**Kick-off: sensing ultrasonic drilling head**

Our customers drill small, deep holes in tough alloys on machining centres. Drills break without warning, and chips jam. They want a drilling head that shakes the drill ultrasonically and listens to the cut, so that the control can react. The machine's own spindle turns and feeds it. We expect to build 20 a year.

**Work**
- 5 mm drills with plain 6 mm h6 shanks; holes 30 mm deep
- 8,000 rpm, balanced to G2.5
- 2 kN thrust; the machine limits spindle torque to 10 Nm
- At least 5 µm of ultrasonic stroke each way at the drill's tip
- Vibration up to 20 kHz reported to the control during the cut, with a feed-hold signal when a drill breaks
- Drills changed without unplugging the head

**Size**
- Within 190 mm diameter, and 250 mm from gauge plane to drill tip
- Under 7 kg, because an operator loads it by hand

**Machine side**
- HSK-A63 spindle to ISO 12164, stopped at a fixed angle for loading
- The spindle head's face lies in the gauge plane and feeds with the spindle. Seen from the drill, with the axis as origin, it has a sealing-air outlet at (−65, 0) mm and M5 threads at (−65.9, 28.1) and (−56, −15.5) mm.
- Dry air, 60 l/min at 0.2 bar, whenever the machine is on
- Coolant is sprayed from outside; none comes through the spindle.

**Cabinet side**
- 24 V DC, and an ultrasonic generator of 60 W at 44 V that follows a resonance between 22 and 24 kHz
- One cable with a keyed M12 × 1 hybrid connector, eight contacts and earth
- The emergency stop cuts spindle and generator.

Processes and suppliers are open.

# The design

**What turns and what stands still**

The spindle turns the drill at 8,000 rpm, while a cable brings 60 W. So the head needs a turning part that carries the drill and a still part that carries the connector. The cutting load should never pass between them.

A battery in the rotor would avoid the cable, but 60 W over an eight-hour shift is 480 Wh. At about 200 Wh/kg that is 2.4 kg of cells, a third of the permitted mass, all of it to be balanced. Slip rings on a 50 mm journal would rub at π × 0.05 × 133 = 21 m/s, in coolant mist. I choose a rotary transformer: two ferrite rings face each other across 0.4 mm, and nothing touches.

The still half could be bolted straight to the machine. Then every loading of the head would reset that 0.4 mm gap. I put it in a drum that rides on the rotor's own bearings, and let the machine only keep the drum from turning. The gap is then set once, at assembly.

**The rotor and its bearings**

Thrust runs from drill to chuck, core, shank and spindle, and misses the bearings. They carry only the drum, so two greased angular contact bearings, 50 × 72 × 12, back to back, are enough. Their speed factor is 61 × 8,000 = 488,000 mm/min, moderate for this type.

The HSK flange is 63 mm across and the chuck's seat 64, so neither passes a 50 mm bearing. The rotor is therefore split into a core, which takes bearings and chuck, and a shank. A 42 mm spigot, 0.03 tight, six M5 screws and a dowel join them. Even if the dowel took all 10 Nm, it would see 10/0.0165 = 606 N, or 48 MPa in 4 mm of steel.

Both rings of the front bearing stop on shoulders in one plane, and both clamps act from the rear. No bearing's width enters the air gap; lengths machined from the shoulders, the ferrite's ground height and two 0.1 mm glue lines set it.

At 8,000 rpm the rotor's ferrite and copper, 176 g at about 55 mm radius, pull outward with 0.176 × 0.055 × 838² = 6.8 kN. Ferrite is weak in tension, so it comes in four segments inside a rim of 7075 aluminium. The rim's section is 2.9 × 6 mm, and its hoop stress from this load is 6,800/(2π × 17.4) = 62 MPa; 7075-T6 yields near 500.

**Shaking the drill**

A collet would put further joints into the vibrating length. I make chuck and horn one piece, with a shrink bore for the 6 mm shank. The loosest pair is 0.007 mm tight. That gives (0.007/6)/(1.55/210,000 + 0.78/600,000) = 134 MPa. Over 35 mm, with friction of 0.12, it holds 10.6 kN or 32 Nm, against 2 kN and 10 Nm. The nose must be heated to 330 to 400 °C, so the chuck is H13 hot-work steel, tempered at 550 °C.

Four piezoceramic rings, 30 × 12 × 5, sit behind the horn with a thin sensing disc. An M10 bolt presses them together at 35 MPa, which is 35 × 594 mm² = 20.8 kN. The chuck is held where it hardly moves: a 3 mm diaphragm and a 2 mm skirt lead to its clamped flange. Thrust bypasses the ceramic. It bends the diaphragm, over 3.5 mm from collar to skirt, to about 2,000/(π × 43) × 3.5/1.5 = 35 MPa. The ultrasonic stress on top, and fatigue at the 0.5 mm root radii, must still be worked out. I estimate resonance near 23 kHz and 5.7 µm at the tip; both must be measured.

The flange seats on a 1:4 cone and a face, under a union nut. Two unevenly spaced pins let it in one way only. Spring contacts in the core meet a contact ring in the flange, so no wire ties them. With the nut off, the vibrator lifts out for the shrink unit, while the rest of the head stays in the spindle with its cable on.

**Keeping the drum at its angle**

A 17.8 mm pin on the rear cover slides into a slot in a block on the spindle head. The block feeds with the spindle, so the pin stays home at any stroke. If a bearing seized, the pin would take 10/0.065 = 154 N. At its tip, 34 mm from the cover, that bends the 8.4 mm thread relief, with its 4 mm bore, to about 95 MPa; 303 stainless steel yields above 200. In a sudden seizure the spindle's inertia adds to this: the buyer must state it, and the pin be sized for it.

Off the machine, drum and shank could turn apart, and the pin would miss its slot. A sprung slide on the pin drops 4 mm into the HSK flange's 18 mm slot. Its finger is 17.5 wide and can't enter the 16 mm slot opposite. The block lifts it 1 mm clear as the head seats.

**Coolant, air and signals**

The pin is hollow and brings in the sealing air through an O-ring. Labyrinths at both ends have gaps of about 0.2 mm and together some 95 mm² of outlet, so 60 l/min leaves at about 10 m/s. Four flutes lead air past the bearings to the rear. The union nut covers the front gap, and a flinger on the locknut the rear one.

An accelerometer rated to 24 kHz sits on the axis in the core; the sensing disc and a thermistor sit in the vibrator. Leads in the core are potted, and those in the chuck are tacked to its skirt with silicone. The rotor board sends the data by radio. An acetal hatch in the metal cover lets the signal out, and a slot in the drum's web lies over the stator board's own radio. That board also has a wired line to the cabinet. The M12 connector points outward behind the drum, and a small block turns its three cables and earth lead into the rear cover.

**Twenty a year**

This volume pays for no casting patterns or moulds. Drum, covers and connector block are turned or milled from 6061, and the stop block and lock slide from 7075. Core and union nut are 42CrMo4; the shank is 16MnCr5, case-hardened and ground on its taper. The thin bronze electrodes are cut by laser. Bearings, ceramics, ferrite, coils, contacts and connector are bought.

**Assembly and service**

The vibrator, the wired core with its transformer half, the rear cover with board and pin, and the face cover are built on the bench. Bearings enter the drum from the rear and a ring nut clamps them. The core goes in from the front, the locknut follows, and screws inside the core draw the shank on. The rear cover then slides over the shank, its lock finger passing through the wide flange slot. Face cover, vibrator and union nut close the head. For service the rear cover comes off with the board, helped by two puller threads.

**Check against the brief**

- Drill and hole: met. A 6 mm shank fits, and 37 mm of flute stands ahead of the nose for a 30 mm hole.
- Speed: the ferrite rim is sized for 8,000 rpm; bearing heat and G2.5 are to be tested. Balancing screws in the union nut and a hole in the shank's flange give two planes. The nut comes off at each drill change and must return to the same angle to keep the balance; marks for that aren't in the model yet.
- Thrust and torque: met as static loads at the shrink fit, diaphragm and shank joint, as worked above. One drive pin alone would see 10/0.0285 = 351 N, or 28 MPa.
- Stroke of 5 µm and resonance within 22 to 24 kHz: to be tested. A drill of another length shifts both.
- Vibration to 20 kHz and feed hold: to be tested. The accelerometer sits far behind the tip, and the hatch's opening is only 14 mm. The signal lost on both paths must be calculated before release.
- Drill change with the cable on: met, but it needs a shrink unit with a cooling ring on the collar. How hot the ceramic gets there isn't shown and has to be worked out.
- Diameter: met by the head, 168 mm. A cable plug that stands more than 33 mm out from the connector's hexagon would pass the limit, so it must be an angled one. Gauge plane to tip: met, 224.5 mm.
- Mass: met, about 6 kg.
- HSK-A63, spindle-head face, air outlet and M12 connector: met; screws and air bore lie on the given points. Loading angle: open. The buyer must confirm that the flange's 18 mm slot then faces the air outlet. Air flow: to be tested. The 4 mm bores in block and pin see about 80 m/s, or 0.04 bar of dynamic pressure; entry and exit of both cost about three times that, 0.12 of the 0.2 bar, before the labyrinths.
- Generator: 60 W at 44 V is 1.4 A of working current. Magnetising current comes on top and grows with the air gap, so the margin to the 2 A fuse is to be tested.
- 24 V supply, emergency stop and sprayed coolant: to be tested.
- Volume of 20: met with bar, plate and bought parts.

Weak spots: the flange doesn't keep a tool changer's free zone, so loading stays manual. The lock is for locating, not for wrenching. A 10 Nm twist of the drum puts 333 N on the finger and 583 N on the slide's 6 mm dowel, which bends it to 583 × 15.3/21.2 = 420 MPa, near the limit of an unhardened dowel, so a hardened one to ISO 8734 must replace it. Even then the union nut must be tightened against the shank, never against the drum.

design.py (build123d, millimetres) builds the pieces and their assembly, and ends with product, the parts list, where each made piece names the folder of its shop programs. Its other words: bodies: what moves as one, the first standing still; joins: how the copies of a body hold; joints: a tree, each at 0 in the pose drawn; stops: copies that meet at the end of a range; followers: pushed along until they touch; springs: their two ends; cables: drawn only; order: each copy with the way it comes from, and how far; show: about six seconds of the product at work; stands: false if it is held, hung or bolted down; mounted: what a wall, door or bench holds; comes_out: pulls right out; part_of: the larger machine; in_place: wound, tied or threaded where it sits; yearly: how many are made in a year; spec: the ratings, loads, sizes and flows of such a product; drives: what moves each axis; tools: tool points with their payload; tolerances: datums, sizes and fits that matter, by piece. Part 1 of 2:

FILE: design.py
"""Sensing, ultrasonically excited drilling head for an HSK-A63 spindle.

The head's own frame: z along the spindle toward the drill, 0 at the cover's face; angles count from +x, seen from the drill.
The main pieces that sit on the spindle's axis are drawn at their station in that frame.
"""
import math

from build123d import *


# ---- Fits and edges: clearance comes off the shaft or is added to the bore
PILOT, CLOSE, GLUE, SPIGOT_PLAY = 0.06, 0.02, 0.1, 0.15
BREAK, LEAD = 0.3, 0.5
PITCH = {2.5: 0.45, 3: 0.5, 4: 0.7, 5: 0.8, 10: 1.5}
CLEAR = {2.5: 2.9, 3: 3.4, 4: 4.5, 5: 5.5}
CAP_HEAD = {2.5: (4.5, 2), 3: (5.5, 2.5), 5: (8.5, 4), 10: (16, 8)}  # ISO 4762: head, key
SUNK_HEAD, SUNK_SEAT = {3: (6.72, 2), 4: (8.96, 2.5)}, {3: 6.9, 4: 9.2}  # ISO 10642: head, key; countersink
CORD, GROOVE_W, GROOVE_H = 1.5, 2, 1.15  # O-rings and their grooves

# ---- Drum and covers
RIM_D, RIM_BACK, DRUM_D, DRUM_BACK = 168, -14, 164, -58
COVER_SEAM, COVER_BACK, DRUM_BORE = -5, -11, 156
COVER_GROOVE, COVER_ORING = -8, 153
COVER_CIRCLE, COVER_NOTCH, COVER_SCREW = 162.5, 6.5, (3, 8)
COVER_ANGLES = (-5, 60, 120, 180, 240, 300)  # one screw stands off the pattern and clocks the cover
PRY_W, PRY_H, PRY_R, PRY_ANGLES = 8, 1.5, 80, (50, 230)  # notches under the cover's rim for two levers
HATCH_D, HATCH_R, HATCH_ANGLE, HATCH_PLAY = 25, 55.5, 45, 0.2
HATCH_CIRCLE, HATCH_NOTCH, HATCH_SCREW, HATCH_ANGLES = 20.5, 5.2, (2.5, 5), (-90, 0, 90)
HATCH_T, WINDOW_D, HATCH_GROOVE, SMALL_ORING = 4, 14, -7.5, 11
DRAIN_D, DRAIN_R, DRAIN_ANGLE = 2, 64, 225
MAGNET_D, MAGNET_H, INDEX_R, INDEX_ANGLE = 4, 2, 59, 150
POCKET_D, HUB_D, HUB_FRONT, BOSS_D, BOSS_BACK = 155, 88, -22.5, 80, -62.5
WEB_T, WEB_LIP, WEB_SLOT, WEB_SLOT_R, WEB_SLOT_ARCS = 2.5, 0.8, 12, 71, ((158, 185), (338, 365))

# ---- Rear cover and its ledge on the hub
FLOOR, REAR_GROOVE, BOSS_ORING, LEDGE_D, BAY_ARC = -50, -54, 79, 105, (104, 130)
REAR_SCREW, REAR_SCREWS, REAR_CIRCLE, REAR_SCREW_ANGLE, REAR_DOWEL_ANGLE = (4, 16), 4, 93, 70, 300
PULLER, PULLER_R, PULLER_ANGLES = (5, 4), 65, (60, 240)
EARTH_SCREW, EARTH_PLACE, LUG_D, LUG_T, LUG_BARREL, LUG_L = (3, 5), (45.5, -21), 6, 0.6, (2.6, 5), 9

# ---- Bearings: 71910, 50 x 72 x 12, back to back
# Both rings of the front bearing stop on shoulders at SEAT_FRONT, so no ring's width enters the air gap; both clamps are at the rear.
BEARING_BORE, BEARING_D, BEARING_W, INNER_LAND, OUTER_LAND = 50, 72, 12, 57, 65
SPACER_W, SEAT_FRONT, SHOULDER_BORE = 3, -26.5, 66
SPACER_BACK = SEAT_FRONT - BEARING_W - SPACER_W
SEAT_BACK = SPACER_BACK - BEARING_W
NUT_D, NUT_W, NUT_CIRCLE, NUT_HOLE, NUT_HOLES, FLINGER_D, FLINGER_T = 62, 12.5, 56.5, (3, 5), 4, 78, 2.5
FINE, EXTRA_FINE = 1.5, 1  # pitch of locknut and nose ring; of the other fine threads

# ---- Labyrinths and sealing air
# 60 l/min of dry air come through stop block and torque pin whenever the host is on, and leave by both labyrinths and the drain.
SEAL_GAP, SEAL_GROOVE, SEAL_DEPTH, AIR_BORE = 0.2, 1.5, 1.2, 4
FRONT_SEAL_D, FRONT_SEAL_W, FRONT_SEAL_BACKING = 82, 7, 78
REAR_SEAL_D, REAR_SEAL_W, REAR_SEAL_NOSE, REAR_SEAL_RELIEF, REAR_SEAL_CIRCLE, REAR_SEAL_HOLE = 75, 9.5, (71.5, 3.5), 76, 69, (2.5, 3)
AIR_FLUTE_D, AIR_FLUTE_CIRCLE, AIR_FLUTES, AIR_FLUTE_END, AIR_SLOT = 8, 67.6, 4, SEAT_BACK - 1, (6, 2)  # past the bearings to the rear labyrinth

# ---- Nose ring
RING_D, RING_BACK, RING_FACE, RING_BORE = 95, 0.5, 23.5, 52.6
NOTCHES, NOTCH_W, NOTCH_R, NOTCH_ANGLE = 4, 10, 44, 45
NOTCH_LIP = math.sqrt(RING_D ** 2 - NOTCH_W ** 2) / 2  # where a flank meets the rim; that edge is broken
BALANCE_HOLES, BALANCE_CIRCLE, BALANCE_D = 12, 90, 3.5
BALANCE_MOUTH, BALANCE_DEPTH, BALANCE_SCREW, BALANCE_ANGLES = 4, 14, (3, 8), (180, 210, 240)  # opposite the radio: the front plane for G2.5 at 8000 rpm
RING_THREAD, LAND_D, LAND_FRONT, RELIEF_W, RELIEF_H = 75, 76, 3, 3, 1.2

# ---- Shrink chuck and drill
SHOULDER_D, COLLAR_D, COLLAR_FRONT, COLLAR_EDGE, COLLAR_LINE = 52, 43, 37, 1.2, 27.5
NECK_D, NECK_ROOT, CONE_START, NOSE_D, NOSE, NOSE_EDGE = 23, 1, 51, 18, 84.5, 0.6
FLANGE_D, FLANGE_BACK, FLANGE_FRONT, SKIRT_BORE, NODE = 64, 9, 17, 48, 20.5
SEAT_TAPER, SEAT_TIGHT = 1 / 4, 0.01  # the flange's cone is drawn this tight as its face seats
TOOL_SHANK, SHRINK, CLAMP_DEPTH, CHUCK_VENT = 6, 0.015, 35.5, 5.7  # for a DIN 6535 HA shank, 6 h6
SHRINK_BAND = 0.004  # the bore is ground up to this much under its size, never over
DRIVE_PIN, DRIVE_PIN_R, DRIVE_PIN_DEPTH, DRIVE_SLOT_H, DRIVE_ANGLES = (4, 10), 28.5, 6.5, 4, (90, 260)  # unevenly set: the chuck fits one way
DRILL_D, DRILL_TIP, DRILL_LEAD, DRILL_POINT, DRILL_WEB, DRILL_PHASE, FLUTE_D = 5, 124.5, 29, 140, 1.5, 45, 3.8

# ---- Piezo stack
# With the drill fitted it resonates at 23 kHz, and 0.5 A give 5.7 microns at the tip; the generator follows from 22 to 24 kHz.
PIEZO_D, PIEZO_BORE, PIEZO_T, PIEZOS, SENSE_T, INSULATOR_T = 30, 12, 5, 4, 2, 1
ELECTRODE_T, TAB_W, TAB_HOLE_R, TAB_HOLE = 0.3, 3, 17, 1.3
GROUND_ANGLE, LIVE_ANGLE, SENSE_ANGLE = 160, 200, 340
ELECTRODE_BACKS = [NODE - ELECTRODE_T - k * (PIEZO_T + ELECTRODE_T) for k in range(PIEZOS + 1)]
SENSE_BACK = ELECTRODE_BACKS[-1] - SENSE_T
STACK_BACK = SENSE_BACK - ELECTRODE_T - INSULATOR_T
MASS_L, MASS_BORE, BOLT, BOLT_TAP = 8, 10.5, (10, 45), 18
SLEEVE_D, SLEEVE_BORE, SLEEVE_L = 11.9, 10.3, 24.5
PROBE_D, PROBE_L, PROBE_DEPTH, PROBE_R, PROBE_ANGLE = 2, 6, 4, 17.2, 25

# ---- Contacts between chuck and core, and between coils and stator board
CONTACT_RING, CONTACT_R, RING_HOLE_R, PROBE_HOLE_ANGLES = (38.5, 50), 22.5, 22, (21, 29)
CONTACT_PITCH, CONTACT_PIN, CONTACT_RISE, CONTACT_BLOCK = 2.54, 1, 1.5, (4, 10, 6)  # the pins stand 1 further out when free
COIL_CONTACT_R, COIL_CONTACT_BODY, COIL_CONTACT_HEAD = 70, (6, 12), (8, 14, 2.5)

# ---- Core
CORE_FRONT, HEAD_BACK, HEAD_BORE, HEAD_FLOOR, RECESS_D, RECESS_H = 16, -17.5, 41, -20, 50, 2.5
CORE_BORE, CORE_FLOOR, THREAD_BACK, SPIGOT_D, SPIGOT_TIGHT, CORE_BACK = 38, -52, -66, 42, 0.03, -73
JOURNAL_D, JOURNAL_END = BEARING_BORE + 0.01, SEAT_BACK + 1  # k5
WIRE_PORT, WIRE_PORT_Z, WIRE_PORT_ANGLES = (19, 5), -13.5, (0, 180)  # wide enough to pass the plugs
CONTACT_SEAT, LEAD_WAY_W, LEAD_WAY_R, BEAD_W, WALL_BEAD = FLANGE_BACK - CONTACT_RISE - CONTACT_BLOCK[2], 6, 21.5, 13, (2, 10)
SHANK_SCREW, SHANK_SCREWS, SHANK_CIRCLE, SHANK_SCREW_ANGLE = (5, 30), 6, 27, 30
SHANK_DOWEL, SHANK_DOWEL_R, SHANK_DOWEL_ANGLE = (4, 10), 16.5, 60
ACCEL_D, ACCEL_H, ACCEL_SCREW, ACCEL_RELIEF = 10, 7, (3, 12), (4, 14)

# ---- Shank: HSK-A63 to ISO 12164-1
# The head has a cable and is loaded by hand, so a tool changer's free zone isn't kept. It takes no through-coolant.
GAUGE, HSK_D, HSK_FLANGE, HSK_NECK, SHANK_FRONT, SEAT_RELIEF = -100, 63, 26, 52, -66.5, 18
TAPER_D, TAPER_AT, TAPER, TAPER_L, TAPER_RELIEF = 48.01, 6.3, 1 / 9.98, 32, 3
HSK_BORE, HSK_CHAMBER, HSK_SHOULDER, HSK_FLOOR = 34, 40, 18.13, 10
GRIP_AT, GRIP_W, GRIP_ROOT, GRIP_KNEE = 18, 3.75, 55, 57.8
KEY_W, KEY_DEPTHS, FLANGE_SLOTS, FLANGE_SLOT_R, SLOT_CORNER, CLAMP_HOLE, CLAMP_HOLE_AT = 12.54, (10, 6), (16, 18), 26.5, 5, 7.5, 9
INDEX_NOTCH, TUBE_THREAD = 20, (18, 8)  # both flanks of the orientation notch from the axis; M18 x 1 for the coolant tube
TRIM_HOLE, TRIM_POINT, TRIM_AT, TRIM_ANGLE = (7.5, 4.5), 118, 7.5, 210  # the rear balancing plane: it offsets notch and slots, and is finished on the balancing machine

# ---- Rotary transformer and rotor disc
FERRITE_BORE, FERRITE_D, FERRITE_H, COIL_H, AIR_GAP = 94, 126, 7, 4.5, 0.4
POWER_COIL, SCREEN, SUPPLY_COIL = (99.5, 107.5), (111, 113), (116, 121)  # inner and outer diameter of each groove
FERRITE_PLAY, SEGMENTS, JOINT = 0.2, 4, 2.5  # segments in elastic adhesive bear no hoop stress, and the leads leave by their joints
LEAD_PITCH, LEAD_WINDOW, FOIL_WINDOW = 4.2, 7, 6.5
COIL_EXITS = ((sum(POWER_COIL) / 4, 90), (sum(SUPPLY_COIL) / 4, 270))  # radius, angle
DISC_D, DISC_T, DISC_BAND, DISC_RIM, RIM_BORE = 132, 4, 6, 5, 128
DISC_BACK = HEAD_BACK - DISC_T
WEB_FRONT = DISC_BACK - 2 * (FERRITE_H + GLUE) - AIR_GAP  # glass beads in the adhesive set both glue lines
WEB_BACK = WEB_FRONT - WEB_T
DISC_CIRCLE, DISC_SCREWS, DISC_SCREW_ANGLE, DISC_DOWEL = 67, 6, 30, 60
SUNK_SCREW, SMALL_DOWEL = (3, 10), (3, 8)

# ---- Boards and their connectors
BOARD_T, FOIL_T = 1.6, 0.5
ROTOR_BOARD, ROTOR_BOARD_CIRCLE, ROTOR_BOARD_SCREW = (78, 127), 86, (2.5, 6)
STATOR_BOARD, STATOR_BOARD_CIRCLE, STATOR_BOARD_SCREW = (108, 153), 144, (3, 10)
BOARD_SCREWS, ROTOR_BOARD_ANGLE, STATOR_BOARD_ANGLE, POST_D, POST_H = 4, 45, 20, 6, 4
BOARD_HOLE = {2.5: 2.7, 3: 3.2}
ROTOR_BOARD_TOP = HEAD_BACK + FOIL_T + BOARD_T
STATOR_BOARD_TOP = FLOOR + POST_H + BOARD_T
WAY_PITCH, SOCKET_L, PLUG_IN, PLUG_OUT = 2, 7.6, 5, 2
PH_SOCKET, PICO_SOCKET = (4, 4.8, 0.6), (6, 2, 0.3)  # JST PH, Molex Pico-Lock: width beyond the end pins, height, wall
HARNESS_MOUTH, ROTOR_MOUTH = 64, 51

# ---- Connector: M12 x 1 to IEC 61076-2, under a hexagonal screw cap
FITTING_ANGLE, FITTING_Z, FITTING_AF, FITTING_HEX_TOP, FITTING_TOP, FITTING_D = 127.5, -88, 16, 74.5, 79, 12
FITTING_SEAT, FITTING_STUD, FITTING_HEX, FITTING_BARREL = 58.5, 5, 3.5, 10.5
FITTING_BORE, FITTING_CAVITY, FITTING_KEY, FITTING_PINS = 10, 9, 1.6, (5.6, 0.8, 5.5)  # pins: circle, diameter, length
ELBOW_INNER, ELBOW_W, ELBOW_BACK, ELBOW_BEVEL = 41, 30, -97, 7
DUCT_R, DUCT_D, DUCT_END, DUCT_SPIGOT, ELBOW_SCREW, ELBOW_SCREW_Y = 49.5, 8, -92, (10, 2), (3, 35), 10.5
ELBOW_GRIP, ELBOW_SINK = 30.5, 6.5

# ---- Stop block, torque pin and lock; u points outward at 135 degrees, v across it
BLOCK_SIDE, BLOCK_TOP, BLOCK_HEEL, BLOCK_FRONT = -76, 25.5, -6.5, -59
BLOCK_INNER, BLOCK_BOTTOM = -49, -23
EAR_ANGLE, EAR_U, EAR_V, EAR_ARC, EAR_ROOT_U, EAR_WALL_V = 135, 74, 20.8, 50, 61.5, 34.3
EAR_SLOPE, EAR_LAND, EAR_FILLET, EAR_SCREW_AT, EAR_SEAT = 35, 1, 4, (66.5, 26.7), 3.5
EAR_SCREW, BLOCK_SINK = (5, 12), 9.5
BLOCK_SCREW, HIDDEN_SCREW_AT, HIDDEN_SEAT = (5, 30), (-56, -15.5), 20
PIN_D, PIN_R, PIN_ANGLE, PIN_L, PIN_PLAY, PIN_KEY, PIN_SOCKET = 18, 65, 180, 34, 0.2, 6, 6
PIN_NECK, PIN_STUD, PIN_RELIEF = 13, (10, 7.5), (8.4, 2)
SLOT_TRAVEL, SLOT_FLOOR = (-0.3, 1.7), DRUM_BACK - PIN_L - 0.5  # room for the pin
AIR_ORING, AIR_SEAT = (9, 3), 1.9  # under the pin's tip, squeezed by a fifth
LOCK_W, LOCK_T, LOCK_FINGER, LOCK_STEP_R, LOCK_TIP_R, LOCK_TRAVEL = 17.5, 8, 4, 40.5, 26.75, 5  # too wide for the flange's other slot
LOCK_BACK, LOCK_DOWEL, LOCK_DOWEL_R = GAUGE + HSK_FLANGE + 1, (6, 26), 45  # the dowel takes a twist of the drum; its bond seals its hole
SPRING_D, SPRING_WIRE, SPRING_COILS, SPRING_FREE, SPRING_L = 16, 1, 2.5, 18, DRUM_BACK - LOCK_BACK - LOCK_T
DRAW_OUT = 45  # the way by which the head leaves its spindle


def polar(radius, angle, across=0.0):
    """x and y of a point at this radius and angle, moved square to the radius by across."""
    c, s = math.cos(math.radians(angle)), math.sin(math.radians(angle))
    return radius * c - across * s, radius * s + across * c


def circle_of(diameter, count, first=0):
    return [polar(diameter / 2, first + 360 * k / count) for k in range(count)]


def taper_d(z):
    return TAPER_D + (z - GAUGE + TAPER_AT) * TAPER


def seat_d(z):
    return FLANGE_D + (z - CORE_FRONT) * SEAT_TAPER


def tap_depth(screw, grip):
    """The thread runs two pitches past the tip of a screw that clamps this grip."""
    return screw[1] - grip + 2 * PITCH[screw[0]]


def half_section(*corners):
    """The sketch to revolve about z. A corner is (diameter, z), (diameter, z, chamfer) or (diameter, z, 0, radius)."""
    with BuildSketch(Plane.XZ) as sketch:
        Polygon(*[(d / 2, z) for d, z, *_ in corners], align=None)
        for d, z, *edge in corners:
            corner = sketch.vertices().sort_by_distance((d / 2, z, 0))[0]
            if len(edge) == 1:
                chamfer(corner, edge[0])
            elif edge:
                fillet(corner, edge[1])
    return sketch.sketch


def groove(d, root, middle, width):
    """Corners of a square groove, from the front to the back."""
    return (d, middle + width / 2), (root, middle + width / 2), (root, middle - width / 2), (d, middle - width / 2)


def blind_hole(d, depth, pitch=0.0, point=140):
    """Cutter for a hole from z = 0 down, with the drill's point. With a pitch it is tapped to depth and drilled two pitches further."""
    core, bottom = d - pitch, -depth - 2 * pitch
    step = [(d, -depth), (core, -depth)] if pitch else []
    with BuildPart() as hole:
        revolve(half_section((0, 0), (d, 0), *step, (core, bottom), (0, bottom - core / 2 / math.tan(math.radians(point / 2)))), Axis.Z)
    return hole.part


def tapped_hole(screw, grip):
    return blind_hole(screw[0], tap_depth(screw, grip), PITCH[screw[0]])


def on_front(z, points):
    return Locations(*[Pos(x, y, z) for x, y in points])


def on_back(z, points):
    return Locations(*[Pos(x, y, z) * Rot(180, 0, 0) for x, y in points])


def ring(bore, d, height, edge=0.0):
    """A plain ring that stands on z = 0."""
    with BuildPart() as part:
        with BuildSketch():
            Circle(d / 2)
            Circle(bore / 2, mode=Mode.SUBTRACT)
        extrude(amount=height)
        if edge:
            chamfer(part.edges().filter_by(GeomType.CIRCLE), edge)
    return part.part


COVER_SCREW_AT = [polar(COVER_CIRCLE / 2, a) for a in COVER_ANGLES]
HATCH_AT, DRAIN_AT, MAGNET_AT = polar(HATCH_R, HATCH_ANGLE), polar(DRAIN_R, DRAIN_ANGLE), polar(INDEX_R, INDEX_ANGLE)
HATCH_SCREW_AT = [polar(HATCH_R + u, HATCH_ANGLE, v) for u, v in (polar(HATCH_CIRCLE / 2, a) for a in HATCH_ANGLES)]
REAR_SCREW_AT, REAR_DOWEL_AT = circle_of(REAR_CIRCLE, REAR_SCREWS, REAR_SCREW_ANGLE), polar(REAR_CIRCLE / 2, REAR_DOWEL_ANGLE)
PULLER_AT, EARTH_AT = [polar(PULLER_R, a) for a in PULLER_ANGLES], polar(EARTH_PLACE[0], FITTING_ANGLE, EARTH_PLACE[1])
AIR_FLUTE_AT, REAR_SEAL_HOLE_AT = circle_of(AIR_FLUTE_CIRCLE, AIR_FLUTES), circle_of(REAR_SEAL_CIRCLE, NUT_HOLES)
STATOR_SCREW_AT = circle_of(STATOR_BOARD_CIRCLE, BOARD_SCREWS, STATOR_BOARD_ANGLE)
ROTOR_SCREW_AT = circle_of(ROTOR_BOARD_CIRCLE, BOARD_SCREWS, ROTOR_BOARD_ANGLE)
DISC_SCREW_AT, DISC_DOWEL_AT = circle_of(DISC_CIRCLE, DISC_SCREWS, DISC_SCREW_ANGLE), polar(DISC_CIRCLE / 2, DISC_DOWEL)
SHANK_SCREW_AT, SHANK_DOWEL_AT = circle_of(SHANK_CIRCLE, SHANK_SCREWS, SHANK_SCREW_ANGLE), polar(SHANK_DOWEL_R, SHANK_DOWEL_ANGLE)
DRIVE_PIN_AT, PROBE_AT = [polar(DRIVE_PIN_R, a) for a in DRIVE_ANGLES], polar(PROBE_R, PROBE_ANGLE)
BALANCE_AT, NUT_HOLE_AT = circle_of(BALANCE_CIRCLE, BALANCE_HOLES, -NOTCH_ANGLE), circle_of(NUT_CIRCLE, NUT_HOLES)
DUCT_AT, PIN_AT, LOCK_DOWEL_AT = polar(DUCT_R, FITTING_ANGLE), polar(PIN_R, PIN_ANGLE), polar(LOCK_DOWEL_R, PIN_ANGLE)
ELBOW_SCREW_AT = [polar(DUCT_R, FITTING_ANGLE, side * ELBOW_SCREW_Y) for side in (1, -1)]
LEAD_WINDOW_AT = [polar(*exit) for exit in COIL_EXITS]
BLOCK_SCREW_AT = [(*polar(EAR_SCREW_AT[0], EAR_ANGLE, EAR_SCREW_AT[1]), GAUGE + EAR_SEAT), (*HIDDEN_SCREW_AT, GAUGE + HIDDEN_SEAT)]
DOWEL_DEPTH = 5  # of every clocking dowel, in the piece that it is bonded into
REAR_T, SMALL_GROOVE, LIP_FRONT = FLOOR - DRUM_BACK, SMALL_ORING + 2 * GROOVE_W, WEB_FRONT + WEB_LIP
TAPER_END, TAPER_NECK = GAUGE - TAPER_L, taper_d(GAUGE - TAPER_RELIEF) - RELIEF_H
DRUM_POCKETS = {  # inner and outer diameter, top, floor
    "the transformer's room": (HUB_D, POCKET_D, HUB_FRONT, LIP_FRONT), "the ferrite's seat": (HUB_D, FERRITE_D + FERRITE_PLAY, LIP_FRONT, WEB_FRONT),
    "the rear cover's seat": (BOSS_D - SPIGOT_PLAY, DRUM_BORE, DRUM_BACK, FLOOR), "the board's room": (LEDGE_D, DRUM_BORE, FLOOR, WEB_BACK)}


# ---------------------------------------------------------------- Pieces that stand still

def drum_section():
    boss, thread_end = BOSS_D - SPIGOT_PLAY, SEAT_BACK - RELIEF_W
    return half_section(
        (RIM_D, COVER_SEAM, 0.2), (RIM_D, RIM_BACK, BREAK), (DRUM_D, RIM_BACK), (DRUM_D, DRUM_BACK, BREAK),
        (boss, DRUM_BACK), (boss, BOSS_BACK, LEAD), (REAR_SEAL_D, BOSS_BACK, BREAK), (REAR_SEAL_D, thread_end),
        (REAR_SEAL_RELIEF, thread_end), (REAR_SEAL_RELIEF, SEAT_BACK), (BEARING_D, SEAT_BACK, LEAD), (BEARING_D, SEAT_FRONT),
        (SHOULDER_BORE, SEAT_FRONT, BREAK), (SHOULDER_BORE, HUB_FRONT), (DRUM_BORE, HUB_FRONT), (DRUM_BORE, COVER_SEAM, LEAD))


def round_edge(part, d, z):
    return [e for e in part.edges().filter_by(GeomType.CIRCLE) if abs(2 * e.radius - d) < 0.01 and abs(e.arc_center.Z - z) < 0.01]


def make_drum():
    """Wall and bearing hub, joined by a web: the transformer lies ahead of the web, 3 clear of the hub, and the stator board behind it."""
    with BuildPart() as drum:
        revolve(drum_section(), Axis.Z)
        for hub, wall, top, floor in DRUM_POCKETS.values():
            with BuildSketch(Plane.XY.offset(top)):
                Circle(wall / 2)
                Circle(hub / 2, mode=Mode.SUBTRACT)
            extrude(amount=floor - top, mode=Mode.SUBTRACT)
        chamfer(round_edge(drum, DRUM_BORE, DRUM_BACK), LEAD)
        with BuildSketch(Plane.XY.offset(WEB_BACK)):
            for start, end in WEB_SLOT_ARCS:  # one slot for the board's tall parts, one over its radio
                SlotArc(CenterArc((0, 0), WEB_SLOT_R, start, end - start, mode=Mode.PRIVATE), WEB_SLOT)
            with Locations(*[Rot(0, 0, angle) * Pos(COIL_CONTACT_R, 0) for _, angle in COIL_EXITS]):
                SlotOverall(COIL_CONTACT_BODY[1] + GLUE, COIL_CONTACT_BODY[0] + GLUE, rotation=90)
        extrude(amount=LIP_FRONT - WEB_BACK, mode=Mode.SUBTRACT)
        with BuildSketch(Plane.XY.offset(FLOOR)):  # bay in the ledge for the harness and the earth lug
            SlotArc(CenterArc((0, 0), DUCT_R, BAY_ARC[0], BAY_ARC[1] - BAY_ARC[0], mode=Mode.PRIVATE), WEB_SLOT)
        extrude(amount=WEB_BACK - FLOOR, mode=Mode.SUBTRACT)
        with on_front(HUB_FRONT, AIR_FLUTE_AT):
            Hole(AIR_FLUTE_D / 2, HUB_FRONT - AIR_FLUTE_END)
        with on_front(COVER_SEAM, COVER_SCREW_AT):
            add(tapped_hole(COVER_SCREW, -COVER_SEAM - COVER_SCREW[0]), mode=Mode.SUBTRACT)
        with on_back(FLOOR, REAR_SCREW_AT):
            add(tapped_hole(REAR_SCREW, REAR_T), mode=Mode.SUBTRACT)
        with on_back(FLOOR, [REAR_DOWEL_AT]):
            add(blind_hole(SHANK_DOWEL[0] + CLOSE, DOWEL_DEPTH + 1), mode=Mode.SUBTRACT)
    return drum.part


def rear_cover_section():
    spigot, root = DRUM_BORE - SPIGOT_PLAY, BOSS_D - SPIGOT_PLAY + 2 * GROOVE_H
    return half_section((spigot, FLOOR, LEAD), *groove(spigot, DRUM_BORE - 2 * GROOVE_H, REAR_GROOVE, GROOVE_W), (spigot, DRUM_BACK, BREAK),
                        (BOSS_D, DRUM_BACK, BREAK), *groove(BOSS_D, root, REAR_GROOVE, GROOVE_W)[::-1], (BOSS_D, FLOOR, LEAD))


def make_rear_cover():
    """Carries stator board, connector and torque pin. It seats on the hub's ledge, one way only, and comes off from the rear by two puller threads."""
    with BuildPart() as cover:
        revolve(rear_cover_section(), Axis.Z)
        with on_front(FLOOR, STATOR_SCREW_AT):
            add(tapped_hole(STATOR_BOARD_SCREW, POST_H + BOARD_T), mode=Mode.SUBTRACT)
        with on_front(FLOOR, [EARTH_AT]):
            add(tapped_hole(EARTH_SCREW, LUG_T), mode=Mode.SUBTRACT)
        with on_front(FLOOR, [REAR_DOWEL_AT]):
            add(blind_hole(SHANK_DOWEL[0] + GLUE, DOWEL_DEPTH + LEAD), mode=Mode.SUBTRACT)
        with on_back(DRUM_BACK, REAR_SCREW_AT):
            CounterSinkHole(CLEAR[REAR_SCREW[0]] / 2, SUNK_SEAT[REAR_SCREW[0]] / 2, REAR_T, 90)
        for d, point in ((PIN_STUD[0], PIN_AT), (DUCT_SPIGOT[0], DUCT_AT), (LOCK_DOWEL[0] + CLOSE, LOCK_DOWEL_AT)):
            with on_back(DRUM_BACK, [point]):
                Hole(d / 2, REAR_T)
        with on_back(DRUM_BACK, ELBOW_SCREW_AT):
            add(tapped_hole(ELBOW_SCREW, ELBOW_GRIP), mode=Mode.SUBTRACT)
        with on_back(DRUM_BACK, PULLER_AT):
            add(blind_hole(*PULLER, PITCH[PULLER[0]]), mode=Mode.SUBTRACT)
    return cover.part


def cover_section():
    spigot = DRUM_BORE - SPIGOT_PLAY
    return half_section(
        (RIM_D, 0, 0.2), (RIM_D, COVER_SEAM, 0.2), (spigot, COVER_SEAM), *groove(spigot, DRUM_BORE - 2 * GROOVE_H, COVER_GROOVE, GROOVE_W),
        (spigot, COVER_BACK, LEAD), (FRONT_SEAL_BACKING, COVER_BACK, BREAK), (FRONT_SEAL_BACKING, -FRONT_SEAL_W, BREAK),
        (FRONT_SEAL_D, -FRONT_SEAL_W), (FRONT_SEAL_D, 0, LEAD))


def rim_notches(circle, angles, width):
    """Recesses for screw heads, open to the rim."""
    with BuildSketch() as sketch:
        for angle in angles:
            with Locations(Rot(0, 0, angle) * Pos(circle / 2 + width / 2, 0)):
                SlotCenterToCenter(width, width)
    return sketch.sketch


def make_face_cover():
    with BuildPart() as cover:
        revolve(cover_section(), Axis.Z)
        extrude(rim_notches(COVER_CIRCLE, COVER_ANGLES, COVER_NOTCH), -COVER_SCREW[0], mode=Mode.SUBTRACT)
        with BuildSketch(Plane.XY.offset(COVER_SEAM)):
            with Locations(*[Rot(0, 0, angle) * Pos(PRY_R + PRY_W / 2, 0) for angle in PRY_ANGLES]):
                RectangleRounded(PRY_W, PRY_W, PRY_W / 4)
        extrude(amount=PRY_H, mode=Mode.SUBTRACT)
        with Locations(HATCH_AT):
            CounterBoreHole(WINDOW_D / 2, HATCH_D / 2, HATCH_T)
        chamfer([e for e in cover.edges().filter_by(GeomType.CIRCLE) if (e.arc_center - Vector(*HATCH_AT, -HATCH_T)).length < 0.1 and e.radius < WINDOW_D * 0.6], LEAD)
        for d, points in ((CLEAR[COVER_SCREW[0]], COVER_SCREW_AT), (DRAIN_D, [DRAIN_AT])):
            with Locations(*points):
                Hole(d / 2)
        with on_front(-HATCH_T, HATCH_SCREW_AT):
            add(tapped_hole(HATCH_SCREW, HATCH_T - HATCH_SCREW[0]), mode=Mode.SUBTRACT)
        with on_back(COVER_BACK, [MAGNET_AT]):
            Hole((MAGNET_D + GLUE) / 2, MAGNET_H)
    return cover.part


def hatch_section():
    d, spigot = HATCH_D - HATCH_PLAY, WINDOW_D - GLUE
    return half_section((0, 0), (d, 0), (d, -HATCH_T, LEAD), (spigot, -HATCH_T),
                        *groove(spigot, WINDOW_D - 2 * GROOVE_H, HATCH_GROOVE, GROOVE_W), (spigot, COVER_BACK, LEAD), (0, COVER_BACK))


def make_hatch():
    """The radio's window."""
    with BuildPart() as hatch:
        revolve(hatch_section(), Axis.Z)
        extrude(rim_notches(HATCH_CIRCLE, HATCH_ANGLES, HATCH_NOTCH), -HATCH_SCREW[0], mode=Mode.SUBTRACT)
        with Locations(*[polar(HATCH_CIRCLE / 2, a) for a in HATCH_ANGLES]):
            Hole(BOARD_HOLE[HATCH_SCREW[0]] / 2)
    return hatch.part


def labyrinth_bore(shaft, width):
    """Corners of a bore with two grooves, from the front to the back."""
    bore, land = shaft + 2 * SEAL_GAP, (width - 2 * SEAL_GROOVE) / 3
    grooves = [corner for middle in (width - land - SEAL_GROOVE / 2, land + SEAL_GROOVE / 2) for corner in groove(bore, bore + 2 * SEAL_DEPTH, middle, SEAL_GROOVE)]
    return (bore, width, BREAK), *grooves, (bore, 0, BREAK)


def front_labyrinth_section():
    d = FRONT_SEAL_D - GLUE
    return half_section((d, 0, LEAD), (d, FRONT_SEAL_W, LEAD), *labyrinth_bore(LAND_D, FRONT_SEAL_W))


def make_front_labyrinth_ring():
    """The nose ring covers its mouth."""
    with BuildPart() as seal:
        revolve(front_labyrinth_section(), Axis.Z)
    return seal.part


def rear_labyrinth_section():
    nose, body = REAR_SEAL_NOSE[0], REAR_SEAL_W - REAR_SEAL_NOSE[1]
    return half_section((REAR_SEAL_D, 0, LEAD), (REAR_SEAL_D, body, LEAD), (nose, body), (nose, REAR_SEAL_W, BREAK),
                        (SHOULDER_BORE, REAR_SEAL_W, BREAK), (SHOULDER_BORE, body), *labyrinth_bore(NUT_D, body))


def make_rear_labyrinth_ring():
    """A ring nut, M75 x 1, that clamps the bearings' outer rings; slots in its nose pass the sealing air."""
    with BuildPart() as seal:
        revolve(rear_labyrinth_section(), Axis.Z)
        with BuildSketch(Plane.XY.offset(REAR_SEAL_W)):
            with PolarLocations(REAR_SEAL_CIRCLE / 2, AIR_FLUTES):
                Rectangle(2 * AIR_SLOT[0], AIR_SLOT[0])
        extrude(amount=-AIR_SLOT[1], mode=Mode.SUBTRACT)
        with on_back(0, REAR_SEAL_HOLE_AT):
            add(blind_hole(*REAR_SEAL_HOLE), mode=Mode.SUBTRACT)
    return seal.part


def outer_spacer_section():
    d = BEARING_D - PILOT
    return half_section((d, 0, BREAK), (d, SPACER_W, BREAK), (OUTER_LAND, SPACER_W, BREAK), (OUTER_LAND, 0, BREAK))


def make_outer_spacer():
    with BuildPart() as spacer:
        revolve(outer_spacer_section(), Axis.Z)
    return spacer.part


def torque_pin_section():
    d, neck, stop = PIN_D - PIN_PLAY, PIN_NECK - GLUE, LOCK_BACK - LOCK_TRAVEL - DRUM_BACK
    (stud, rise), (relief, run_out) = PIN_STUD, PIN_RELIEF
    return half_section((AIR_BORE, rise), (stud, rise, 0.7), (stud, run_out), (relief, run_out), (relief, 0), (neck, 0, BREAK),
                        (neck, stop), (d, stop, BREAK), (d, -PIN_L, 1), (AIR_BORE, -PIN_L))


def make_torque_pin():
    """Screwed in by its hexagon socket, M10 x 1. It is hollow for the sealing air, its neck guides the lock slide, and its head stops it."""
    with BuildPart() as pin:
        revolve(torque_pin_section(), Axis.Z)
        with on_back(-PIN_L, [(0, 0)]):
            add(blind_hole(PIN_KEY, PIN_SOCKET + 3), mode=Mode.SUBTRACT)
        add(hex_socket(PIN_SOCKET - PIN_L, PIN_KEY, PIN_SOCKET), mode=Mode.SUBTRACT)
    return pin.part


def lock_outline():
    tip, half = PIN_R - LOCK_TIP_R, LOCK_W / 2
    with BuildSketch() as sketch:
        Rectangle(tip, LOCK_W, align=(Align.MIN, Align.CENTER))
        fillet(sketch.vertices().group_by(Axis.X)[-1], SLOT_CORNER)
        Circle(half)
    return sketch.sketch


def make_lock_slide():
    """Out of the spindle its finger lies in the flange's wide slot and keeps the pin at its angle; the stop block pushes it out."""
    with BuildPart() as slide:
        extrude(lock_outline(), LOCK_T)
        with Locations((PIN_R - LOCK_STEP_R, 0, LOCK_FINGER)):
            Box(LOCK_W, LOCK_W, LOCK_T, align=(Align.MIN, Align.CENTER, Align.MIN), mode=Mode.SUBTRACT)
        for d, x in ((PIN_NECK, 0), (LOCK_DOWEL[0] + 2 * GLUE, PIN_R - LOCK_DOWEL_R)):
            with on_front(LOCK_T, [(x, 0)]):
                CounterSinkHole(d / 2, d / 2 + BREAK, LOCK_T, 90)
    return slide.part


def make_lock_spring():
    return ring(SPRING_D - 2 * SPRING_WIRE, SPRING_D, SPRING_L)


def stop_block_outline():
    tip = polar(EAR_U, EAR_ANGLE, EAR_V)
    with BuildSketch(Plane.XY.offset(GAUGE)) as sketch:
        with BuildLine():
            Polyline(tip, (BLOCK_INNER, sum(tip) - BLOCK_INNER), (BLOCK_INNER, BLOCK_BOTTOM), (BLOCK_SIDE + BLOCK_HEEL - BLOCK_BOTTOM, BLOCK_BOTTOM),
                     (BLOCK_SIDE, BLOCK_HEEL), (BLOCK_SIDE, BLOCK_TOP))
            RadiusArc((BLOCK_SIDE, BLOCK_TOP), tip, EAR_ARC)
        make_face()
    return sketch.sketch


def bevel_z(u):
    return GAUGE + EAR_LAND + (EAR_U - u) * math.tan(math.radians(EAR_SLOPE))


def ear_recess():
    """Cutter for the bevelled corner in which the outer screw sits."""
    far, top = EAR_U + 2 * EAR_FILLET, BLOCK_FRONT + 1
    with BuildPart() as recess:
        with BuildSketch(Plane.XZ.offset(-EAR_WALL_V)):
            Polygon((EAR_ROOT_U, top), (EAR_ROOT_U, bevel_z(EAR_ROOT_U)), (far, bevel_z(far)), (far, top), align=None)
        extrude(amount=EAR_WALL_V - EAR_V + 2 * EAR_FILLET, dir=(0, -1, 0))
        corner = Vector(EAR_ROOT_U, EAR_WALL_V, bevel_z(EAR_ROOT_U))
        fillet([e for e in recess.edges() if e.distance_to(corner) < 0.01], EAR_FILLET)
    return recess.part


def pin_slot(z, inward, width=PIN_D):
    with BuildSketch(Plane.XY.offset(z)) as sketch:
        with Locations((PIN_AT[0] + (SLOT_TRAVEL[0] + inward) / 2, 0)):
            SlotCenterToCenter(inward - SLOT_TRAVEL[0], width)
    return sketch.sketch


def make_stop_block():
    """Screwed to the face of the host's spindle head, over its sealing air outlet. It feeds with the spindle, so the pin stays home in its slot."""
    with BuildPart() as block:
        extrude(stop_block_outline(), BLOCK_FRONT - GAUGE, dir=(0, 0, 1))
        add(ear_recess(), rotation=(0, 0, EAR_ANGLE), mode=Mode.SUBTRACT)
        extrude(pin_slot(BLOCK_FRONT, SLOT_TRAVEL[1]), SLOT_FLOOR - BLOCK_FRONT, mode=Mode.SUBTRACT)
        extrude(pin_slot(BLOCK_FRONT, PIN_D), LOCK_BACK - BLOCK_FRONT, mode=Mode.SUBTRACT)  # open to the spindle; its floor lifts the lock slide
        extrude(pin_slot(BLOCK_FRONT, PIN_D, PIN_D + 2 * LEAD), -LEAD, taper=45, mode=Mode.SUBTRACT)
        with on_front(SLOT_FLOOR, [PIN_AT]):
            CounterBoreHole(AIR_BORE / 2, AIR_ORING[0] / 2 + AIR_ORING[1], AIR_SEAT)
        for x, y, seat in BLOCK_SCREW_AT:
            with Locations((x, y, BLOCK_FRONT)):
                CounterBoreHole(CLEAR[BLOCK_SCREW[0]] / 2, BLOCK_SINK / 2, BLOCK_FRONT - seat)
    return block.part


def elbow_outline():
    with BuildSketch(Plane.XY.offset(ELBOW_BACK)) as sketch:
        with Locations(((ELBOW_INNER + FITTING_SEAT) / 2, 0)):
            Rectangle(FITTING_SEAT - ELBOW_INNER, ELBOW_W)
        chamfer(sketch.vertices().group_by(Axis.X)[-1], ELBOW_BEVEL)
    return sketch.sketch


def make_connector_block():
    """Turns the harness from the radial connector into the rear cover; +x points outward."""
    spigot, rise = DUCT_SPIGOT
    with BuildPart() as block:
        extrude(elbow_outline(), DRUM_BACK - ELBOW_BACK)
        with BuildSketch(Plane.XY.offset(DRUM_BACK)):  # O-ring groove
            with Locations((DUCT_R, 0)):
                Circle(SMALL_GROOVE / 2)
        extrude(amount=-GROOVE_H, mode=Mode.SUBTRACT)
        with BuildSketch(Plane.XY.offset(DRUM_BACK - GROOVE_H)):
            with Locations((DUCT_R, 0)):
                Circle((spigot - PILOT) / 2)
        extrude(amount=GROOVE_H + rise)
        chamfer(block.edges().group_by(Axis.Z)[-1], BREAK)
        with on_front(DRUM_BACK + rise, [(DUCT_R, 0)]):
            add(blind_hole(DUCT_D, DRUM_BACK + rise - DUCT_END), mode=Mode.SUBTRACT)
        with on_back(ELBOW_BACK, [(DUCT_R, side * ELBOW_SCREW_Y) for side in (1, -1)]):
            CounterBoreHole(CLEAR[ELBOW_SCREW[0]] / 2, ELBOW_SINK / 2, DRUM_BACK - ELBOW_GRIP - ELBOW_BACK)
        with Locations(Pos(FITTING_SEAT, 0, FITTING_Z) * Rot(0, 90, 0)):
            add(blind_hole(FITTING_D, FITTING_STUD + 2, 1), mode=Mode.SUBTRACT)
    return block.part


def ring_board(sizes, screw, points):
    with BuildPart() as board:
        add(ring(*sizes, BOARD_T))
        with Locations(*points):
            Hole(BOARD_HOLE[screw[0]] / 2)
    return board.part


def make_stator_board():
    return ring_board(STATOR_BOARD, STATOR_BOARD_SCREW, STATOR_SCREW_AT)


# ---------------------------------------------------------------- Pieces that turn

def shank_section():
    grip, flare = GAUGE + GRIP_AT, GRIP_W / 2 + (HSK_D - GRIP_KNEE) / 2 * math.tan(math.radians(30))
    shoulder, rise = GAUGE - HSK_SHOULDER, (HSK_CHAMBER - HSK_BORE) / 4 * math.tan(math.radians(30))
    neck, relief = TAPER_NECK, GAUGE - TAPER_RELIEF
    return half_section(
        (0, CORE_BACK - LEAD), (SEAT_RELIEF, CORE_BACK - LEAD), (SEAT_RELIEF, CORE_BACK),
        (SPIGOT_D, CORE_BACK, 0, LEAD), (SPIGOT_D, SHANK_FRONT, LEAD), (HSK_NECK, SHANK_FRONT, LEAD), (HSK_NECK, GAUGE + HSK_FLANGE, 0, LEAD),
        (HSK_D, GAUGE + HSK_FLANGE, LEAD), (HSK_D, grip + flare), *groove(GRIP_KNEE, GRIP_ROOT, grip, GRIP_W), (HSK_D, grip - flare),
        (HSK_D, GAUGE, LEAD), (neck, GAUGE, 0, LEAD), (neck, relief, 0, LEAD), (taper_d(relief), relief), (taper_d(TAPER_END), TAPER_END, 1),
        (HSK_BORE, TAPER_END, 1), (HSK_BORE, shoulder - rise), (HSK_CHAMBER, shoulder + rise), (HSK_CHAMBER, GAUGE, 0, LEAD), (HSK_BORE, GAUGE),
        (HSK_BORE, GAUGE + HSK_FLOOR, 0, LEAD), (0, GAUGE + HSK_FLOOR))


def make_shank():
    with BuildPart() as shank:
        revolve(shank_section(), Axis.Z)
        for angle, depth, width in zip((0, 180), KEY_DEPTHS, FLANGE_SLOTS):
            with BuildSketch(Plane.YZ.rotated((0, 0, angle))):  # drive slot in the taper's end
                with Locations((0, TAPER_END)):
                    RectangleRounded(KEY_W, 2 * depth, LEAD)
            extrude(amount=HSK_D / 2, mode=Mode.SUBTRACT)
            with BuildSketch(Plane.XY.offset(GAUGE)):  # slot in the flange
                with Locations(Rot(0, 0, angle) * Pos(FLANGE_SLOT_R + width / 2, 0)):
                    RectangleRounded(width, width, SLOT_CORNER)
            extrude(amount=HSK_FLANGE, mode=Mode.SUBTRACT)
        with BuildSketch(Plane.XY.offset(GAUGE)):  # orientation notch
            with Locations((INDEX_NOTCH, INDEX_NOTCH)):
                RectangleRounded(INDEX_NOTCH, INDEX_NOTCH, LEAD, align=Align.MIN)
        extrude(amount=HSK_FLANGE, mode=Mode.SUBTRACT)
        with on_back(GAUGE + HSK_FLOOR, [(0, 0)]):
            add(blind_hole(*TUBE_THREAD, EXTRA_FINE), mode=Mode.SUBTRACT)
        with Locations(Pos(0, 0, GAUGE - CLAMP_HOLE_AT) * Rot(90, 0, 0)):
            Hole(CLAMP_HOLE / 2)
        with Locations(Rot(0, 0, TRIM_ANGLE) * Pos(HSK_D / 2, 0, GAUGE + TRIM_AT) * Rot(0, 90, 0)):
            add(blind_hole(*TRIM_HOLE, point=TRIM_POINT), mode=Mode.SUBTRACT)
        with on_front(CORE_BACK, SHANK_SCREW_AT):
            add(tapped_hole(SHANK_SCREW, CORE_FLOOR - CORE_BACK), mode=Mode.SUBTRACT)
        with on_front(CORE_BACK, [SHANK_DOWEL_AT]):
            add(blind_hole(SHANK_DOWEL[0] + GLUE, DOWEL_DEPTH + 1), mode=Mode.SUBTRACT)
    return shank.part


def core_section():
    land, shoulder, spigot = LAND_D - PILOT, INNER_LAND - PILOT, SPIGOT_D + SPIGOT_TIGHT
    nose_relief, nut_relief, undercut = RING_THREAD - 2 * RELIEF_H, BEARING_BORE - 2 * RELIEF_H, BEARING_BORE - 0.6
    return half_section(
        (RING_THREAD, CORE_FRONT, 1), (RING_THREAD, LAND_FRONT + RELIEF_W), (nose_relief, LAND_FRONT + RELIEF_W), (nose_relief, LAND_FRONT),
        (land, LAND_FRONT, LEAD), (land, HEAD_BACK, LEAD), (shoulder, HEAD_BACK), (shoulder, SEAT_FRONT, BREAK),
        (undercut, SEAT_FRONT), (undercut, SEAT_FRONT - 2), (JOURNAL_D, SEAT_FRONT - 2), (JOURNAL_D, JOURNAL_END, LEAD),
        (nut_relief, JOURNAL_END), (nut_relief, JOURNAL_END - RELIEF_W), (BEARING_BORE, JOURNAL_END - RELIEF_W), (BEARING_BORE, THREAD_BACK, 1),
        (spigot, THREAD_BACK), (spigot, CORE_BACK, 0.8), (0, CORE_BACK), (0, CORE_FLOOR), (CORE_BORE, CORE_FLOOR), (CORE_BORE, HEAD_FLOOR, 1),
        (HEAD_BORE, HEAD_FLOOR), (HEAD_BORE, FLANGE_BACK - RECESS_H, LEAD), (RECESS_D, FLANGE_BACK - RECESS_H), (RECESS_D, FLANGE_BACK, BREAK),
        (seat_d(FLANGE_BACK), FLANGE_BACK), (FLANGE_D, CORE_FRONT, LEAD))


def lead_way():
    """Cutter for the groove down the core's bore and the port through its wall, toward +x."""
    with BuildPart() as way:
        with BuildSketch(Plane.YZ):
            with Locations((0, WIRE_PORT_Z)):
                SlotOverall(*WIRE_PORT)
        extrude(amount=LAND_D / 2)
        with BuildSketch(Plane.XY.offset(WIRE_PORT_Z)):
            with Locations((LEAD_WAY_R - LEAD_WAY_W / 2, 0)):
                SlotCenterToCenter(LEAD_WAY_W, LEAD_WAY_W)
        extrude(amount=CONTACT_SEAT - WIRE_PORT_Z)
    return way.part


def make_core():
    """Pressed into the shank; its cone and face centre the chuck without play."""
    with BuildPart() as core:
        revolve(core_section(), Axis.Z)
        with on_front(FLANGE_BACK, DRIVE_PIN_AT):
            add(blind_hole(DRIVE_PIN[0] + CLOSE, DRIVE_PIN_DEPTH + 1), mode=Mode.SUBTRACT)
        with on_front(CORE_FLOOR, SHANK_SCREW_AT):
            Hole(CLEAR[SHANK_SCREW[0]] / 2, CORE_FLOOR - CORE_BACK)
        with on_back(HEAD_BACK, DISC_SCREW_AT):
            add(tapped_hole(SUNK_SCREW, DISC_T), mode=Mode.SUBTRACT)
        with on_back(HEAD_BACK, [DISC_DOWEL_AT]):
            add(blind_hole(SMALL_DOWEL[0] + CLOSE, DOWEL_DEPTH + 1), mode=Mode.SUBTRACT)
        with on_back(CORE_BACK, [SHANK_DOWEL_AT]):
            add(blind_hole(SHANK_DOWEL[0] + CLOSE, DOWEL_DEPTH + 1), mode=Mode.SUBTRACT)
        with on_back(CORE_BACK, [(0, 0)]):  # tapped through for the accelerometer's screw
            Hole(ACCEL_SCREW[0] / 2, CORE_FLOOR - CORE_BACK)
            add(blind_hole(*ACCEL_RELIEF), mode=Mode.SUBTRACT)
        with BuildSketch(Plane.XY.offset(CONTACT_SEAT)):  # pockets for the spring contacts
            with PolarLocations(CONTACT_R - CONTACT_BLOCK[0], len(WIRE_PORT_ANGLES), WIRE_PORT_ANGLES[0]):
                RectangleRounded(3 * CONTACT_BLOCK[0] + GLUE, CONTACT_BLOCK[1] + GLUE, (CONTACT_BLOCK[0] + GLUE) / 2)
        extrude(amount=CONTACT_BLOCK[2], mode=Mode.SUBTRACT)
        for angle in WIRE_PORT_ANGLES:
            add(lead_way(), rotation=(0, 0, angle), mode=Mode.SUBTRACT)
    return core.part


def inner_spacer_section():
    bore = BEARING_BORE + GLUE
    return half_section((INNER_LAND, 0, BREAK), (INNER_LAND, SPACER_W, BREAK), (bore, SPACER_W, BREAK), (bore, 0, BREAK))


def make_inner_spacer():
    with BuildPart() as spacer:
        revolve(inner_spacer_section(), Axis.Z)
    return spacer.part

def locknut_section():
    return half_section((INNER_LAND, NUT_W), (INNER_LAND, NUT_W - 0.6), (NUT_D, NUT_W - 0.6, BREAK), (NUT_D, FLINGER_T, 0, BREAK),
                        (FLINGER_D, FLINGER_T, BREAK), (FLINGER_D, 0, LEAD), (BEARING_BORE, 0, BREAK), (BEARING_BORE, NUT_W, BREAK))


def make_locknut():
    """M50 x 1.5, with holes for a pin wrench. It runs in the rear labyrinth, and its flange roofs the gap and flings coolant off."""
    with BuildPart() as nut:
        revolve(locknut_section(), Axis.Z)
        with on_back(0, NUT_HOLE_AT):
            add(blind_hole(*NUT_HOLE), mode=Mode.SUBTRACT)
    return nut.part


def rotor_disc_section():
    front, back, band = HEAD_BACK + DISC_RIM, DISC_BACK - DISC_BAND, FERRITE_D + FERRITE_PLAY
    return half_section((DISC_D, front, LEAD), (DISC_D, back, LEAD), (band, back, LEAD), (band, DISC_BACK), (INNER_LAND, DISC_BACK, BREAK),
                        (INNER_LAND, HEAD_BACK, LEAD), (RIM_BORE, HEAD_BACK), (RIM_BORE, front, LEAD))


def make_rotor_disc():
    """Its rear rim carries the ferrite segments' 7 kN at 8000 rpm, its front rim guards the board."""
    with BuildPart() as disc:
        revolve(rotor_disc_section(), Axis.Z)
        with on_back(DISC_BACK, DISC_SCREW_AT):
            CounterSinkHole(CLEAR[3] / 2, SUNK_SEAT[3] / 2, DISC_T, 90)
        for d, points in ((SMALL_DOWEL[0] + GLUE, [DISC_DOWEL_AT]), (ROTOR_BOARD_SCREW[0], ROTOR_SCREW_AT), (LEAD_WINDOW, LEAD_WINDOW_AT)):
            with on_back(DISC_BACK, points):
                Hole(d / 2, DISC_T)
    return disc.part


def make_board_insulator():
    with BuildPart() as foil:
        add(ring(*ROTOR_BOARD, FOIL_T))
        for d, points in ((CLEAR[ROTOR_BOARD_SCREW[0]], ROTOR_SCREW_AT), (FOIL_WINDOW, LEAD_WINDOW_AT)):
            with Locations(*points):
                Hole(d / 2)
    return foil.part


def make_rotor_board():
    return ring_board(ROTOR_BOARD, ROTOR_BOARD_SCREW, ROTOR_SCREW_AT)


def nose_ring_section():
    thread_start, thread_end = LAND_FRONT + 1.5, FLANGE_FRONT - RELIEF_W
    return half_section(
        (RING_D, RING_FACE, LEAD), (RING_D, RING_BACK, BREAK), (LAND_D, RING_BACK, LEAD), (LAND_D, thread_start), (RING_THREAD, thread_start),
        (RING_THREAD, thread_end), (LAND_D, thread_end), (LAND_D, FLANGE_FRONT), (RING_BORE, FLANGE_FRONT, LEAD), (RING_BORE, RING_FACE))


def make_nose_ring():
    """A union nut, M75 x 1.5, that clamps the chuck's flange."""
    with BuildPart() as nut:
        revolve(nose_ring_section(), Axis.Z)
        with BuildSketch(Plane.XY.offset(RING_BACK)):
            with PolarLocations(NOTCH_R + NOTCH_W / 2, NOTCHES):
                Rectangle(NOTCH_W, NOTCH_W)
            with PolarLocations(NOTCH_LIP - BREAK, NOTCHES):
                Polygon((0, -NOTCH_W / 2), (1, -NOTCH_W / 2 - 1), (1, NOTCH_W / 2 + 1), (0, NOTCH_W / 2), align=None)
        extrude(amount=RING_FACE - RING_BACK, mode=Mode.SUBTRACT)
        with on_front(RING_FACE, BALANCE_AT):
            Hole(BALANCE_D / 2, BALANCE_MOUTH)
            add(blind_hole(BALANCE_SCREW[0], BALANCE_DEPTH, PITCH[BALANCE_SCREW[0]]), mode=Mode.SUBTRACT)
    return nut.part


def flange_cone():
    """Diameter and z at both ends of the chuck's cone."""
    return [(seat_d(z) + SEAT_TIGHT, z) for z in (FLANGE_FRONT - BREAK, FLANGE_BACK + LEAD)]


def chuck_section():
    bore, (bolt, _), tool_stop, recess = TOOL_SHANK - SHRINK, BOLT, NOSE - CLAMP_DEPTH, CONTACT_RING[1] + GLUE
    (large, front), (small, back) = flange_cone()
    core, drilled = bolt - PITCH[bolt], NODE + BOLT_TAP + 2 * PITCH[bolt]
    return half_section(
        (NOSE_D, NOSE, 0, NOSE_EDGE), (NECK_D, CONE_START), (NECK_D, COLLAR_FRONT, 0, NECK_ROOT), (COLLAR_D, COLLAR_FRONT, 0, COLLAR_EDGE),
        *groove(COLLAR_D, COLLAR_D - 0.6, COLLAR_LINE, 0.6), (COLLAR_D, RING_FACE, 0, LEAD), (SHOULDER_D, RING_FACE, 0.2), (SHOULDER_D, FLANGE_FRONT, 0, LEAD),
        (large - 2 * BREAK, FLANGE_FRONT), (large, front), (small, back), (small - 2 * LEAD, FLANGE_BACK),
        (recess, FLANGE_BACK, BREAK), (recess, FLANGE_BACK + BOARD_T), (SKIRT_BORE, FLANGE_BACK + BOARD_T), (SKIRT_BORE, NODE, 0, LEAD),
        (bolt, NODE), (bolt, NODE + BOLT_TAP), (core, NODE + BOLT_TAP), (core, drilled), (CHUCK_VENT, drilled + 0.5),
        (CHUCK_VENT, tool_stop), (bore, tool_stop), (bore, NOSE, BREAK))


def make_shrink_chuck():
    """Horn and tool holder in one; a thin skirt joins its node to the flange.

    No wire ties it to the core: with the nose ring off it lifts out for the shrink unit, where a cooling ring grips its collar.
    The nose opens at 330 to 400 C, and the hot-work steel, 1.2344, is tempered at 550 C.
    """
    with BuildPart() as chuck:
        revolve(chuck_section(), Axis.Z)
        with BuildSketch(Plane.XY.offset(FLANGE_BACK)):  # slots for the drive pins
            with Locations(*[Rot(0, 0, angle) * Pos(DRIVE_PIN_R + DRIVE_PIN[0] / 2, 0) for angle in DRIVE_ANGLES]):
                SlotCenterToCenter(DRIVE_PIN[0], DRIVE_PIN[0] + GLUE)
        extrude(amount=DRIVE_SLOT_H, mode=Mode.SUBTRACT)
        floor = chuck.edges().filter_by_position(Axis.Z, FLANGE_BACK + DRIVE_SLOT_H - 0.01, FLANGE_BACK + DRIVE_SLOT_H + 0.01)
        fillet([e for e in floor if e.geom_type == GeomType.LINE or e.radius < DRIVE_PIN[0]], LEAD)
        with on_back(NODE, [PROBE_AT]):
            add(blind_hole(PROBE_D + GLUE, PROBE_DEPTH), mode=Mode.SUBTRACT)
    return chuck.part


def make_contact_ring():
    """A board in the chuck's flange: it takes the stack's leads and bleed resistors, and its gold pads face the core's spring contacts."""
    return ring(*CONTACT_RING, BOARD_T)


def electrode_outline():
    with BuildSketch() as sketch:
        Circle(PIEZO_D / 2)
        with Locations((PIEZO_D / 2, 0)):
            SlotCenterToCenter(2 * TAB_HOLE_R - PIEZO_D, TAB_W)
        Circle(PIEZO_BORE / 2, mode=Mode.SUBTRACT)
        with Locations((TAB_HOLE_R, 0)):
            Circle(TAB_HOLE / 2, mode=Mode.SUBTRACT)
    return sketch.sketch


def make_electrode():
    with BuildPart() as electrode:
        extrude(electrode_outline(), ELECTRODE_T)
    return electrode.part


def back_mass_section():
    return half_section((PIEZO_D, 0, LEAD), (PIEZO_D, MASS_L, BREAK), (MASS_BORE, MASS_L, BREAK), (MASS_BORE, 0, LEAD))


def make_back_mass():
    with BuildPart() as mass:
        revolve(back_mass_section(), Axis.Z)
    return mass.part


def bolt_sleeve_section():
    return half_section((SLEEVE_D, 0), (SLEEVE_D, SLEEVE_L, BREAK), (SLEEVE_BORE, SLEEVE_L), (SLEEVE_BORE, 0))


def make_bolt_sleeve():
    with BuildPart() as sleeve:
        revolve(bolt_sleeve_section(), Axis.Z)
    return sleeve.part


# ---------------------------------------------------------------- Bought parts

def hex_socket(z, key, depth):
    with BuildPart() as socket:
        with BuildSketch(Plane.XY.offset(z)):
            RegularPolygon(key / 2, 6, major_radius=False)
        extrude(amount=-depth)
    return socket.part


def make_cap_screw(d, length):
    head, key = CAP_HEAD[d]
    with BuildPart() as screw:
        revolve(half_section((0, d), (head, d, 0.09 * d), (head, 0), (d, 0), (d, -length, 0.1 * d), (0, -length)), Axis.Z)
        add(hex_socket(d, key, 0.55 * d), mode=Mode.SUBTRACT)
    return screw.part


def make_sunk_screw(d, length):
    head, key = SUNK_HEAD[d]
    with BuildPart() as screw:
        revolve(half_section((0, 0), (head, 0), (d, (d - head) / 2), (d, -length, 0.1 * d), (0, -length)), Axis.Z)
        add(hex_socket(0, key, 0.44 * d), mode=Mode.SUBTRACT)
    return screw.part


def make_set_screw(d, length):
    with BuildPart() as screw:
        revolve(half_section((0, 0), (d, 0), (d, -length, BREAK), (0, -length)), Axis.Z)
        add(hex_socket(0, d / 2, d / 2), mode=Mode.SUBTRACT)
    return screw.part


def make_rod(d, length, edge):
    """Dowel, magnet, thermistor or a plug of resin."""
    with BuildPart() as rod:
        revolve(half_section((0, 0), (d, 0, edge), (d, length, edge), (0, length)), Axis.Z)
    return rod.part


def make_o_ring(bore, cord=CORD):
    with BuildPart() as seal:
        Torus((bore + cord) / 2, cord / 2)
    return seal.part


def make_bearing_inner_ring():
    with BuildPart() as race:
        revolve(half_section((BEARING_BORE, 0, 0.6), (INNER_LAND, 0), (INNER_LAND, BEARING_W), (BEARING_BORE, BEARING_W, 0.6)), Axis.Z)
    return race.part
